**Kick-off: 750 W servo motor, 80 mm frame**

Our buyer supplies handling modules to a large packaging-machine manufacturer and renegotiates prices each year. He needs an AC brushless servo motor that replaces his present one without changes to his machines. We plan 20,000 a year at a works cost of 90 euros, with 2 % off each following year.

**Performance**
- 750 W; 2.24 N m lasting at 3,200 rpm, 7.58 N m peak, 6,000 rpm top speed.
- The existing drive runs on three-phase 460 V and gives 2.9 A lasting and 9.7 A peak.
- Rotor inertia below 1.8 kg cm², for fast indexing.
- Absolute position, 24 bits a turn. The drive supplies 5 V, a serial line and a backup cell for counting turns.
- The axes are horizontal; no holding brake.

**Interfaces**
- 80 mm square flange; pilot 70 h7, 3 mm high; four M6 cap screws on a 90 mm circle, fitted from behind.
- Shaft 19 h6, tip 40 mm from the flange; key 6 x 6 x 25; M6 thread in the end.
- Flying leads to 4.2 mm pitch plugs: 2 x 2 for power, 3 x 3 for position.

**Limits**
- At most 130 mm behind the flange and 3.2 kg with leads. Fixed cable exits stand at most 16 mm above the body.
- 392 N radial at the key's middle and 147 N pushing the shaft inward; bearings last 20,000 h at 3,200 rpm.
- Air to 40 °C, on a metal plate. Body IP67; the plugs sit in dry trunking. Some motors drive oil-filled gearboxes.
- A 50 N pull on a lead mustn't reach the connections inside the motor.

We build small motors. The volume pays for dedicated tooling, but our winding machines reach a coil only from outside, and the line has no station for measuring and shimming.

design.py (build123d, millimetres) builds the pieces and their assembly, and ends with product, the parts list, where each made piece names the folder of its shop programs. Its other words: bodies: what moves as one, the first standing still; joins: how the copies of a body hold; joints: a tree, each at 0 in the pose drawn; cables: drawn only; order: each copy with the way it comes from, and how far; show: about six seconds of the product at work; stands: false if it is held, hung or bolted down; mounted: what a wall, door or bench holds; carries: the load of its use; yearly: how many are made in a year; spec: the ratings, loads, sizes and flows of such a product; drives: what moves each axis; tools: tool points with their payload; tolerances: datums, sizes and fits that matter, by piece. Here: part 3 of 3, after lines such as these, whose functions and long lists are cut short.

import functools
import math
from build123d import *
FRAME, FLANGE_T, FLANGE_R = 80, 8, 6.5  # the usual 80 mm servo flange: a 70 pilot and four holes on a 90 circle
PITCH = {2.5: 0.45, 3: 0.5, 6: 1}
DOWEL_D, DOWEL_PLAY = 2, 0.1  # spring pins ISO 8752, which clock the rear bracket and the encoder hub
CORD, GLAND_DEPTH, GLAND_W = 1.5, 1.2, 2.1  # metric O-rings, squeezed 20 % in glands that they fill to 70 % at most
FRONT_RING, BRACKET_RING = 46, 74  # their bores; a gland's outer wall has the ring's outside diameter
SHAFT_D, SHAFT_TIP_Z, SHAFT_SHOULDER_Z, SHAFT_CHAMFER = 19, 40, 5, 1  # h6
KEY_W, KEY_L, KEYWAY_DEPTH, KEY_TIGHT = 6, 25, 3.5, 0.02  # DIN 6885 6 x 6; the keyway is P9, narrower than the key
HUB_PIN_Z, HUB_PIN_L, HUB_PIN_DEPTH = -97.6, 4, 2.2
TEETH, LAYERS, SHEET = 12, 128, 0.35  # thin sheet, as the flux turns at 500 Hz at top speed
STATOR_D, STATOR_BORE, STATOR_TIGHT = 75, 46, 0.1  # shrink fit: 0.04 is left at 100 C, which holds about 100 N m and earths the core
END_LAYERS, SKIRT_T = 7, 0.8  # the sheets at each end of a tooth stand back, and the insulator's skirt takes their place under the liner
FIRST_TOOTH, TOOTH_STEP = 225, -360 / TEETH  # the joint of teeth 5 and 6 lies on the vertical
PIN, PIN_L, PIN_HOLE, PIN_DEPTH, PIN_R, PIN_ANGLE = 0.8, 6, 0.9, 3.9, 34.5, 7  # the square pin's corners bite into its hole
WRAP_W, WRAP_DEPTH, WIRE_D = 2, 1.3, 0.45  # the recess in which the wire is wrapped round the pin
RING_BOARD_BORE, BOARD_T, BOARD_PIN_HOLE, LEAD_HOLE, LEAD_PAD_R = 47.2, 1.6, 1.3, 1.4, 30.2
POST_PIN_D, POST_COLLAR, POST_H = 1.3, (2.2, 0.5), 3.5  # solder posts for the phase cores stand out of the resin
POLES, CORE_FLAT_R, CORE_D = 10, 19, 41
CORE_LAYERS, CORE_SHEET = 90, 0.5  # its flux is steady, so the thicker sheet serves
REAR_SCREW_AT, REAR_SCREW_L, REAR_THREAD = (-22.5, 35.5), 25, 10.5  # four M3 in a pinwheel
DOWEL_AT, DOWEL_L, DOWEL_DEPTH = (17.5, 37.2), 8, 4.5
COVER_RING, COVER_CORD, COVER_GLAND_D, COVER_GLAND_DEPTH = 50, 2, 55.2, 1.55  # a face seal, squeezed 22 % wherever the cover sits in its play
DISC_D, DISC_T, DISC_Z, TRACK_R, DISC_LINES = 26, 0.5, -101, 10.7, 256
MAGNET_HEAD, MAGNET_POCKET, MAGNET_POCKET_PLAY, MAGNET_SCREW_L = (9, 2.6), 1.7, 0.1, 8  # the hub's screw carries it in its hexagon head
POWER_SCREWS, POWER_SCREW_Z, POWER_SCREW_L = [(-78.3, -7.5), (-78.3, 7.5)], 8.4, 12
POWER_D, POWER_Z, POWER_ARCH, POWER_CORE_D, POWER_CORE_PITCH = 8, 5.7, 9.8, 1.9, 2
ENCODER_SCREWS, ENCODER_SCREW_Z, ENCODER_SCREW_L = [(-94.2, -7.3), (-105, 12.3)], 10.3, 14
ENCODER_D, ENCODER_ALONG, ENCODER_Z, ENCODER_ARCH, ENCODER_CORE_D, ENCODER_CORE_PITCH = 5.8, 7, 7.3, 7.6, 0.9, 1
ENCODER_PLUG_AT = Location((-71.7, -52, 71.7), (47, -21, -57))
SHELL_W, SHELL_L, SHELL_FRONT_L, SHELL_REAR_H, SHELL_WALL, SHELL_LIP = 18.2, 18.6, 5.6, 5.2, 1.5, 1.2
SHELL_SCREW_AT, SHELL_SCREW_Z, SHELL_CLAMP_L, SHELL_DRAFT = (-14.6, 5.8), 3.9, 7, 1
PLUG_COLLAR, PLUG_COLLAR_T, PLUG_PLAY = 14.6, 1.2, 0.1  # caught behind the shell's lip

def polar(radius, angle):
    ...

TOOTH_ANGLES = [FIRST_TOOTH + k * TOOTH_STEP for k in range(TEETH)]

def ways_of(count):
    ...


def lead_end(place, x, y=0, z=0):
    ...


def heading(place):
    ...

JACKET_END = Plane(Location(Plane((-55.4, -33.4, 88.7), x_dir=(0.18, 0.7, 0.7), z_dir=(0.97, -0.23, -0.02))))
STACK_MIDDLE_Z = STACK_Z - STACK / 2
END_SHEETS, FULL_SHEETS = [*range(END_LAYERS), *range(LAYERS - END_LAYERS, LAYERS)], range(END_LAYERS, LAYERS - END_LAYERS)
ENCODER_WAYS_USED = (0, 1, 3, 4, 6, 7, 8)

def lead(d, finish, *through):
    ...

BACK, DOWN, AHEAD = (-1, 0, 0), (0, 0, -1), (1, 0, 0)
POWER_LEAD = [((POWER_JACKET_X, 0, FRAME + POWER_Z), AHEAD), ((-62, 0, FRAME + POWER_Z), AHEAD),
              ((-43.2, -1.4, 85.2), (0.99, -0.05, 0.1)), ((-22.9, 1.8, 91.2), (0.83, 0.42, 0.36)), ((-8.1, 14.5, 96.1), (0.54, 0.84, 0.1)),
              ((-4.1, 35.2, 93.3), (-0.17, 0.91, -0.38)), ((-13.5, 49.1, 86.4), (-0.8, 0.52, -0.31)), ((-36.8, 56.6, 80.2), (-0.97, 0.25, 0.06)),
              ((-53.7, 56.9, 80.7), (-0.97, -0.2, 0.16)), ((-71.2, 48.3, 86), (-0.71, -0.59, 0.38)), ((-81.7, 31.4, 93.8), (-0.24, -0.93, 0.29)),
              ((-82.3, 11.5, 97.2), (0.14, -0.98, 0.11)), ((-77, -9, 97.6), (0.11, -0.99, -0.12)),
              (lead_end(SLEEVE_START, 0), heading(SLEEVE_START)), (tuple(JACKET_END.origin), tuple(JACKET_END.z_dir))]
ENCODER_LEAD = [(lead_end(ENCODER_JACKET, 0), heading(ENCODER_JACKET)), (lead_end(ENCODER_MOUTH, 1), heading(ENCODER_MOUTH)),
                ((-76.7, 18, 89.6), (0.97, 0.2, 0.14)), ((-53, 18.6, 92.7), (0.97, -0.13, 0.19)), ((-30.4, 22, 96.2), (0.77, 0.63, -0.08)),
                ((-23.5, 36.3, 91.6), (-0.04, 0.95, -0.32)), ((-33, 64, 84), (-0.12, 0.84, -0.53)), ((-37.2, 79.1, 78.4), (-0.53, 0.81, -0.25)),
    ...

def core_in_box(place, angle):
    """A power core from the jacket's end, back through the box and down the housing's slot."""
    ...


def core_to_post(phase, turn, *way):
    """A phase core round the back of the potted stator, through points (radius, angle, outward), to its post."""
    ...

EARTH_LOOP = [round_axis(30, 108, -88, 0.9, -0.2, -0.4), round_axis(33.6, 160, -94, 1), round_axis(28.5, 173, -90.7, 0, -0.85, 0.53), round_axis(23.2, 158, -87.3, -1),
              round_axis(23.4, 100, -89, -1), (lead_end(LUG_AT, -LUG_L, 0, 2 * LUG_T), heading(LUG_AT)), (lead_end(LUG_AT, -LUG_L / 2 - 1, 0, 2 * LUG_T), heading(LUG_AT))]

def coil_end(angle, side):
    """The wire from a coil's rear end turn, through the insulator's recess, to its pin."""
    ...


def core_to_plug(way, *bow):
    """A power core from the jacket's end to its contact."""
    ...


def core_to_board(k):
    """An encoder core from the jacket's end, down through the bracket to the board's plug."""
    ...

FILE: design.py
def core_in_shell(k):
    u, v = (0, 0) if k == 3 else polar(ENCODER_CORE_PITCH, {0: 240, 1: 300, 2: 180, 4: 120, 5: 60, 6: 0}[k])
    way, ahead = ways_of(3)[ENCODER_WAYS_USED[k]], heading(ENCODER_PLUG_AT)
    return [(lead_end(ENCODER_PLUG_AT, SHELL_CLAMP_L - SHELL_L - 1, u, v), ahead), (lead_end(ENCODER_PLUG_AT, -SHELL_LIP - PLUG_COLLAR_T, *way), ahead), (lead_end(ENCODER_PLUG_AT, 8, *way), ahead)]


ENCODER_CORE_COLOURS = ("brown", "blue", "white", "orange", "red", "black", "grey")  # 5 V, 0 V, data +, data -, battery +, battery -, shield


# ================================================================ product
def copies(name, count):
    return [f"{name}-{k + 1}" for k in range(count)]


def put(names, way=None, travel=None, **more):
    return {"put": names if isinstance(names, list) else [names], **({"from": list(way), "travel": travel} if way else {}), **more}


def radial(angle):
    return (0, *polar(1, angle))


def tooth_pack(k):
    """The sheets of one tooth, from the front."""
    ends, full = ([f"{name}-{k * count + n + 1}" for n in range(count)] for name, count in (("End lamination", len(END_SHEETS)), ("Stator lamination", len(FULL_SHEETS))))
    return [*ends[:END_LAYERS], *full, *ends[END_LAYERS:]]


def stacked(name, sheets):
    """The die stacks and interlocks a pack, which then goes on as one."""
    return {"group": name, "steps": [put(sheets[0]), *[put(sheet, BACK, 5) for sheet in sheets[1:]]]}


def interlocks(sheets):
    return [[a, b, "press"] for a, b in zip(sheets, sheets[1:])]


def wound_tooth(k):
    pair = (2 * k + 1, 2 * k + 2)
    return {"group": f"tooth {k + 1}", "steps": [
        stacked(f"pack {k + 1}", tooth_pack(k)), put(f"@pack {k + 1}"),
        *[put(f"Tooth insulator-{n}", way, 10) for n, way in zip(pair, (AHEAD, BACK))],
        *[put(f"Slot liner-{n}", radial(TOOTH_ANGLES[k] + side), 10) for n, side in zip(pair, (90, -90))],
        put([f"Coil pin-{n}" for n in pair], BACK, 10), put(f"Coil-{k + 1}", in_place="wound")]}


def onto_joint(k):
    """The way from which tooth k meets the tooth before it, square to their joint."""
    return radial(TOOTH_ANGLES[k] - TOOTH_STEP / 2 - 90)


def half_ring(name, teeth):
    return {"group": name, "steps": [step for k in teeth for step in (wound_tooth(k), put(f"@tooth {k + 1}", onto_joint(k), 15))]}


def tooth_joins(k):
    sheets = tooth_pack(k)
    return [*interlocks(sheets),
            *[[f"{piece}-{2 * k + n}", "Winding resin-1", "glue"] for piece in ("Slot liner", "Tooth insulator") for n in (1, 2)],
            [f"Coil-{k + 1}", "Winding resin-1", "glue"], [sheets[0], "Winding resin-1", "glue"],
            *[[f"Coil pin-{2 * k + n}", f"Tooth insulator-{2 * k + 2}", "press"] for n in (1, 2)],
            *[[f"Coil pin-{2 * k + n}", "Wiring board-1", "solder"] for n in (1, 2)]]


def made(folder, material, finish, **more):
    return {"folder": folder, "material": material, "finish": finish, **more}


def bought(name, finish, material=None, grams=None, **more):
    return {"bought": name, "finish": finish, **({"material": material} if material else {}), **({"grams": grams} if grams else {}), **more}


PAINT, SHELL_BLACK, BOX_BLACK = "#232326 paint", "#35373c plastic", "#2c2d31 plastic"
SHEET_STEEL, CORE_STEEL = "electrical steel M270-35A", "electrical steel M400-50A"
POWER_PLUG_KIT = "latching plug 2 x 2, 4.2 mm pitch, 600 V 13 A, with crimp sockets"
ENCODER_PLUG_KIT = "latching plug 3 x 3, 4.2 mm pitch, with crimp sockets"
POTTING = "soft polyurethane potting compound"
SHELL_KIT = "strain relief shell for a 3 x 3 plug, two halves"
ROTOR_LAYERS, MAGNETS = copies("Rotor lamination", CORE_LAYERS), copies("Magnet", POLES)
PLUG_UP = tuple(ENCODER_PLUG_AT.z_axis.direction)
PLUG_DOWN = tuple(-v for v in PLUG_UP)
UP = (0, 0, 1)

product = {
    "name": "AC brushless servo motor, 750 W, 80 mm frame",
    "yearly": 20000,
    "pieces": {
        "Housing": made("housing", "aluminium A380", PAINT),
        "Front plate": made("front_plate", "aluminium A380", "aluminium"),
        "Rear bracket": made("rear_bracket", "aluminium A380", PAINT),
        "Encoder cover": made("encoder_cover", "PBT-GF30 V0", BOX_BLACK),
        "Stator lamination": made("stator_lamination", SHEET_STEEL, "steel"),
        "End lamination": made("end_lamination", SHEET_STEEL, "steel"),
        "Slot liner": bought("aramid and polyester slot liner NMN 0.25 mm, class F, notched and creased", "#e8e0c8 plastic", "aramid paper", 0.4),
        "Tooth insulator": made("tooth_insulator", "PBT-GF30 V0", "#d9d4c4 plastic"),
        "Coil": bought("enamelled copper wire 0.45 mm, class 180, 98 turns wound on the tooth", "copper", "copper", 17.5),
        "Coil pin": bought(f"square terminal pin {PIN} x {PIN_L}, tinned", "tin", "phosphor bronze"),
        "Wiring board": made("wiring_board", "FR4", "green plastic"),
        "Lead post": bought(f"solder post {POST_PIN_D} mm with collar, tinned, 10 A", "tin", "brass C360"),
        "Winding resin": bought("filled epoxy casting resin, class F, 18 kV/mm, cured at 130 C", "#3b2f2a plastic", "epoxy resin", 30),
        "Shaft": made("shaft", "steel C45", "steel"),
        "Key": bought("parallel key DIN 6885 6 x 6 x 25, one round end", "#8a8d92 paint", "steel C45"),
        "Rotor lamination": made("rotor_lamination", CORE_STEEL, "steel"),
        "Balance plate": made("balance_plate", "brass C260", "brass"),
        "Magnet": bought("NdFeB N42SH loaf magnet 44.5 x 11.2 x 3.3", "nickel", "neodymium", 11),
        "Rotor tape": bought("resin-bonded glass banding tape 0.2 mm", "#c9b46a plastic", "glass fibre", 2.3),
        "Front bearing inner ring": bought("BEARING 6204", "steel", grams=32),
        "Front bearing outer ring": bought("BEARING 6204", "steel", grams=74),
        "Rear bearing inner ring": bought("BEARING 6202", "steel", grams=14),
        "Rear bearing outer ring": bought("BEARING 6202", "steel", grams=31),
        "Retaining ring": bought("circlip DIN 471 20 x 1.2", "blackened steel", "spring steel", flexible=True),
        "Wave washer": bought("wave washer of three turns, crest to crest, 27.5 x 34.5 x 0.5, free height 6.4, 180 +/- 17 N at 2.8 mm, for bearing preload", "blackened steel", "spring steel", 4, flexible=True),
        "Shaft seal": bought("shaft seal TC 20 x 30 x 5, with dust lip", "black rubber", "rubber NBR", 3),
        "Front O-ring": bought(f"ORING {FRONT_RING}x{CORD}", "black rubber", "rubber NBR"),
        "Bracket O-ring": bought(f"ORING {BRACKET_RING}x{CORD}", "black rubber", "rubber NBR"),
        "Cover O-ring": bought(f"ORING {COVER_RING}x{COVER_CORD}", "black rubber", "rubber NBR"),
        "Bracket pin": bought(f"spring pin ISO 8752 {DOWEL_D} x {DOWEL_L}", "blackened steel", "spring steel"),
        "Hub pin": bought(f"spring pin ISO 8752 {DOWEL_D} x {HUB_PIN_L}", "blackened steel", "spring steel"),
        "Plate screw": bought("ISO7045 M2.5x8", "zinc steel"),
        "Lock washer": bought("spring washer DIN 7980 3", "blackened steel", "spring steel"),
        "Bracket screw": bought(f"ISO4762 M3x{REAR_SCREW_L}", "blackened steel"),
        "Cover screw": bought("ISO7045 M2.5x8", "blackened steel"),
        "Earth lug": bought("crimp ring terminal M3, 0.5 to 1 mm2", "tin", "copper"),
        "Earth washer": bought("spring washer DIN 7980 3", "zinc steel", "spring steel"),
        "Earth screw": bought("ISO7045 M3x6", "zinc steel"),
        "Encoder hub": made("encoder_hub", "aluminium 6061-T6", "aluminium"),
        "Code disc": bought(f"reflective code disc 26 x 13 x 0.5, {DISC_LINES} lines", "chrome", "glass"),
        "Reticle": bought(f"scanning reticle 27 x 15 x 0.5, chrome on glass, {DISC_LINES // 2} lines, with sine and cosine windows for two heads", "clear", "glass"),

        "Magnet screw": made("magnet_screw", "brass C260", "brass", threads=[{"male": True, "d": 3, "pitch": PITCH[3], "from": [0, 0, -PITCH[3]], "to": [0, 0, -MAGNET_SCREW_L]}]),
        "Angle magnet": bought("NdFeB N35H disc magnet 6 x 2.5, magnetised across", "nickel", "neodymium", 0.5),
        "Encoder base": made("encoder_base", "PBT-GF30 V0", "black plastic"),
        "Encoder board": made("encoder_board", "FR4", "green plastic"),
        "Board socket": bought("JST GH socket SM07B-GHS-TB, 7 ways, 1 A", "#ece6d2 plastic", "PA6", 0.3),
        "Board plug": bought("JST GH plug GHR-07V-S, 7 ways, 1 A", "white plastic", "PA6", 0.2),
        "Board screw": bought("ISO7045 M2.5x14", "zinc steel"),
        "Power pad": made("power_pad", "rubber NBR", "black rubber"),
        "Power potting": bought(POTTING, "black plastic", "polyurethane", 0.05),
        "Power grommet": made("power_grommet", "rubber NBR", "black rubber"),
        "Power crimp ring": bought(f"strain relief crimp ring for {POWER_D} mm cable", "tin", "brass C260"),
        "Power box": made("power_box", "PBT-GF30 V0", BOX_BLACK),
        "Power box screw": bought(f"ISO7045 M2.5x{POWER_SCREW_L}", "blackened steel"),
        "Encoder pad": made("encoder_pad", "rubber NBR", "black rubber"),
        "Encoder potting": bought(POTTING, "black plastic", "polyurethane", 0.05),
        "Encoder grommet": made("encoder_grommet", "rubber NBR", "black rubber"),
        "Encoder crimp ring": bought(f"strain relief crimp ring for {ENCODER_D} mm cable", "tin", "brass C260"),
        "Encoder box": made("encoder_box", "PBT-GF30 V0", BOX_BLACK),
        "Encoder box screw": bought(f"ISO7045 M2.5x{ENCODER_SCREW_L}", "blackened steel"),
        "Sealing washer": bought("NYLON M2.5", "black plastic"),
        "Label": made("label", "PET", "white plastic"),
        "Shrink sleeve": bought("heat-shrink sleeve 9.5 mm, 2:1", "#26272b plastic", "rubber"),
        "Power plug": bought(POWER_PLUG_KIT, SHELL_BLACK, "PA6", 1.2),
        "Power contact": bought(POWER_PLUG_KIT, "tin", "brass C260", 0.2),
        "Encoder plug": bought(ENCODER_PLUG_KIT, SHELL_BLACK, "PA6", 2.9),
        "Encoder contact": bought(ENCODER_PLUG_KIT, "tin", "brass C260", 0.2),
        "Shell top": bought(SHELL_KIT, SHELL_BLACK, "PA6", 1.4),
        "Shell bottom": bought(SHELL_KIT, SHELL_BLACK, "PA6", 1.4),
        "Shell screw": bought("ISO7045 M2x10", "blackened steel"),
        "Shell nut": bought("ISO4032 M2", "blackened steel"),
    },
    "bodies": {
        "frame": ["Housing-1"],
        "rotor": ["Shaft-1", "Key-1", *ROTOR_LAYERS, *copies("Balance plate", 2), *MAGNETS, "Rotor tape-1", "Front bearing inner ring-1", "Rear bearing inner ring-1",
                  "Retaining ring-1", "Hub pin-1", "Encoder hub-1", "Code disc-1", "Magnet screw-1", "Angle magnet-1"],
    },
    # Each crimp ring is crimped on its lead, each contact and the earth lug on its core, each coil end and phase core is soldered,
    # each balance plate is also wetted by the magnets' epoxy, and screws without a spring washer have thread lock; these are not all listed
    "joins": [
        *[join for k in range(TEETH) for join in tooth_joins(k)],
        ["Stator lamination-1", "Housing-1", "press"],
        *[[name, "Wiring board-1", "solder"] for name in copies("Lead post", 3)], ["Wiring board-1", "Winding resin-1", "glue"],
        *interlocks(ROTOR_LAYERS),
        *[[name, "Shaft-1", "press"] for name in (*ROTOR_LAYERS, *copies("Balance plate", 2), "Front bearing inner ring-1", "Rear bearing inner ring-1")],
        *[[name, other, "glue"] for name in MAGNETS for other in ("Balance plate-1", "Rotor tape-1")],  # the epoxy's main face is the core's flat, over all its sheets
        ["Key-1", "Shaft-1", "press"], ["Retaining ring-1", "Shaft-1", "snap"],
        ["Code disc-1", "Encoder hub-1", "glue"], ["Angle magnet-1", "Magnet screw-1", "glue"], ["Reticle-1", "Encoder base-1", "glue"],
        ["Hub pin-1", "Shaft-1", "press"], ["Bracket pin-1", "Housing-1", "press"], ["Shaft seal-1", "Front plate-1", "press"],
        ["Board socket-1", "Encoder board-1", "solder"], ["Board plug-1", "Board socket-1", "snap"], ["Label-1", "Housing-1", "glue"],
        ["Power potting-1", "Power pad-1", "glue"], ["Encoder potting-1", "Encoder pad-1", "glue"],
    ],
    "joints": [{"name": "shaft", "type": "hinge", "on": "frame", "moves": "rotor", "at": [0, 0, FRAME / 2], "axis": [1, 0, 0]}],
    # 0.772 N m/A: 2.24 N m at 2.9 A and 7.58 N m at 9.7 A; 6000 rpm at most
    "drives": [{"joint": "shaft", "by": ["Coil-1", "Magnet-1"], "rated": 2.24, "peak": 7.58, "speed": 36000, "brake": False}],
    "tools": [{"on": "Shaft-1", "at": [SHAFT_TIP_Z, 0, FRAME / 2], "payload_kg": 40}],
    # Rails, all from the separate drive, which also holds the fuses, the overload trip and the stop circuit (safe torque off):
    #   U, V, W   inverter on three-phase 460 V, 2.9 A rated and 9.7 A peak; red, white and black cores of 0.8 mm2 to the wiring board's posts and its twelve coils
    #   earth     green core to its own screw in the rear bracket
    #   5 V       0.2 A for the encoder board, which makes 3.3 V; RS-485 pair back to the drive's position input
    #   3.6 V     backup cell at the drive, 20 uA for the turn counter; a diode and a resistor on the board keep it from being charged, and the controller reads its voltage
    "cables": [
        lead(POWER_D, "#30333a plastic", *POWER_LEAD),
        lead(POWER_CORE_D, "#f0506e plastic", *core_to_plug(0)),
        lead(POWER_CORE_D, "white plastic", *core_to_plug(1)),
        lead(POWER_CORE_D, "black plastic", *core_to_plug(3)),
        lead(POWER_CORE_D, "#6fd3a0 plastic", *core_to_plug(2, ((-42, -34.2, 89.2), (0.96, 0.08, -0.25)))),
        lead(POWER_CORE_D, "#f0506e plastic", *core_in_box(0.5, 270), *core_to_post("U", -1, (28.6, 74, -0.4), (27.6, 50, 0))),
        lead(POWER_CORE_D, "white plastic", *core_in_box(-1.5, 180), *core_to_post("V", 1, (LEAD_PAD_R, 120, 0))),
        lead(POWER_CORE_D, "black plastic", *core_in_box(1.5, 0), *core_to_post("W", -1, (30.8, 62, 0), (33, 22, 0), (32, -20, 0), (31, -60, 0))),
        lead(POWER_CORE_D, "#6fd3a0 plastic", *core_in_box(-0.5, 90), *EARTH_LOOP),
        *[lead(WIRE_D, "copper", *coil_end(angle, side)) for angle in TOOTH_ANGLES for side in (1, -1)],
        lead(ENCODER_D, "#30333a plastic", *ENCODER_LEAD),
        *[lead(ENCODER_CORE_D, f"{colour} plastic", *core_to_board(k)) for k, colour in enumerate(ENCODER_CORE_COLOURS)],
        *[lead(ENCODER_CORE_D, f"{colour} plastic", *core_in_shell(k)) for k, colour in enumerate(ENCODER_CORE_COLOURS)],
    ],
    # Leads have no step. The power cores, threaded through grommet, ring, pad and slot, are soldered to the posts and the earth lug is crimped
    # before the housing goes over the rotor; the encoder's cores are threaded likewise before their contacts go into the board plug
    "order": [
        put("Shaft-1"),
        put("Balance plate-1", BACK, 80),
        stacked("core", ROTOR_LAYERS),
        put("@core", BACK, 80),
        put("Balance plate-2", BACK, 30),
        *[put(name, radial(360 * k / POLES), 10) for k, name in enumerate(MAGNETS)],
        put("Rotor tape-1", in_place="wound"),
        put(["Rear bearing inner ring-1", "Rear bearing outer ring-1"], BACK, 25),
        put("Hub pin-1", UP, 10),
        {"group": "housing", "steps": [
            put("Housing-1"),
            put("Bracket pin-1", BACK, 10),
            {"group": "stator", "steps": [
                half_ring("first half", range(TEETH // 2)), put("@first half"),
                half_ring("second half", range(TEETH // 2, TEETH)), put("@second half", onto_joint(TEETH // 2), 15),
                {"group": "ring board", "steps": [put("Wiring board-1"), put(copies("Lead post", 3), BACK, 5)]},
                put("@ring board", BACK, 10),
                put("Winding resin-1", in_place="poured")]},
            # the housing is heated to 160 C, which opens its bore by 0.22; a fixture clocks the stator by its three posts, and holds it on its shoulder until the housing has cooled
            put("@stator", BACK, 80)]},
        # the rotor stands in the press's slotted nest on the shoulder at its stub, which is proud of the rear bearing; guides lower the housing over it, clear of the magnets
        put("@housing", AHEAD, 140),
        # the front bearing is larger than the stator's bore, so it follows from the front; the force goes down the shaft into the nest, and through no balls
        put(["Front bearing inner ring-1", "Front bearing outer ring-1"], AHEAD, 65),
        put("Retaining ring-1", AHEAD, 50),
        {"group": "bracket", "steps": [put("Rear bracket-1"), put("Bracket O-ring-1", AHEAD, 10), put("Wave washer-1", AHEAD, 15), put("Earth lug-1", AHEAD, 10),
                                       put("Earth washer-1", AHEAD, 10), put("Earth screw-1", AHEAD, 15)]},
        put("@bracket", BACK, 30),
        put(copies("Lock washer", 4), BACK, 10),
        put(copies("Bracket screw", 4), BACK, 30),
        put("Front O-ring-1", AHEAD, 50),
        {"group": "front plate", "steps": [put("Front plate-1"), put("Shaft seal-1", AHEAD, 10)]},
        put("@front plate", AHEAD, 50),
        put(copies("Plate screw", 3), AHEAD, 15),
        {"group": "hub", "steps": [put("Encoder hub-1"), put("Code disc-1", BACK, 5)]},
        put("@hub", BACK, 20),
        {"group": "hub screw", "steps": [put("Magnet screw-1"), put("Angle magnet-1", BACK, 5)]},
        put("@hub screw", BACK, 20),
        {"group": "base", "steps": [put("Encoder base-1"), put("Reticle-1", BACK, 5)]},
        put("@base", BACK, 20),
        {"group": "board", "steps": [put("Encoder board-1"), put("Board socket-1", BACK, 5)]},
        put("@board", BACK, 15),
        put(copies("Board screw", 3), BACK, 20),
        put("Board plug-1", path=[[0, 0, 3.5], [-10, 0, 0]]),
        put("Cover O-ring-1", BACK, 10),
        put("Encoder cover-1", BACK, 10),
        put(copies("Cover screw", 4), BACK, 15),
        put(["Power pad-1", "Encoder pad-1"], UP, 10),
        put("Power potting-1", in_place="poured"),
        put("Encoder potting-1", in_place="poured"),
        put(["Power grommet-1", "Power crimp ring-1", "Encoder grommet-1", "Encoder crimp ring-1"], UP, 15),
        put(["Power box-1", "Encoder box-1"], UP, 20),
        put(copies("Sealing washer", 4), UP, 10),
        put([*copies("Power box screw", 2), *copies("Encoder box screw", 2)], UP, 25),
        put("Shrink sleeve-1", tuple(JACKET_END.z_dir), 10),
        put(["Power plug-1", *copies("Power contact", 4)], UP, 20),
        {"group": "encoder plug", "steps": [
            put("Shell bottom-1"), put(["Encoder plug-1", *copies("Encoder contact", 7)], PLUG_UP, 20), put("Shell top-1", PLUG_UP, 15),
            put(copies("Shell nut", 2), PLUG_DOWN, 10), put(copies("Shell screw", 2), PLUG_UP, 15)]},
        put("@encoder plug", (0, -1, 0), 30),
        put("Key-1", UP, 10),
        put("Label-1", (0, 1, 0), 10),
    ],
    "show": [{"move": {"shaft": 90}, "seconds": 0.7}, {"move": {"shaft": 180}, "seconds": 0.7}, {"move": {"shaft": 1260}, "seconds": 2.5, "steady": True},
             {"move": {"shaft": 720}, "seconds": 1.2}, {"move": {"shaft": 0}, "seconds": 1.2}],
    "carries": [{"on": ["Shaft-1"], "newtons": 392}, {"on": ["Shaft-1"], "newtons": 147, "way": [-1, 0, 0]}],
    "stands": False,
    "mounted": ["Housing-1"],
    # the stator's seat is bored to a close band, which keeps the shrink fit tight when the motor is hot
    "tolerances": {"Housing": {"features": [{"at": [0, 0, STACK_MIDDLE_Z], "d": STATOR_D, "size": "JS7"}]}},
    "spec": {
        "grams": 2800,
        "volts": 460, "watts": 750, "ip": 67,  # the body is sealed, and the two plugs are open
        "mates": [["Housing-1", "PCD 90"], ["Shaft-1", "M6"]],
        "loads": [{"on": "Shaft-1", "newtons": 392, "way": [0, 0, -1], "at": [SHAFT_TIP_Z - KEY_L / 2, 0, FRAME / 2]}, {"joint": "shaft", "newton_metres": 7.58}],
    },
}
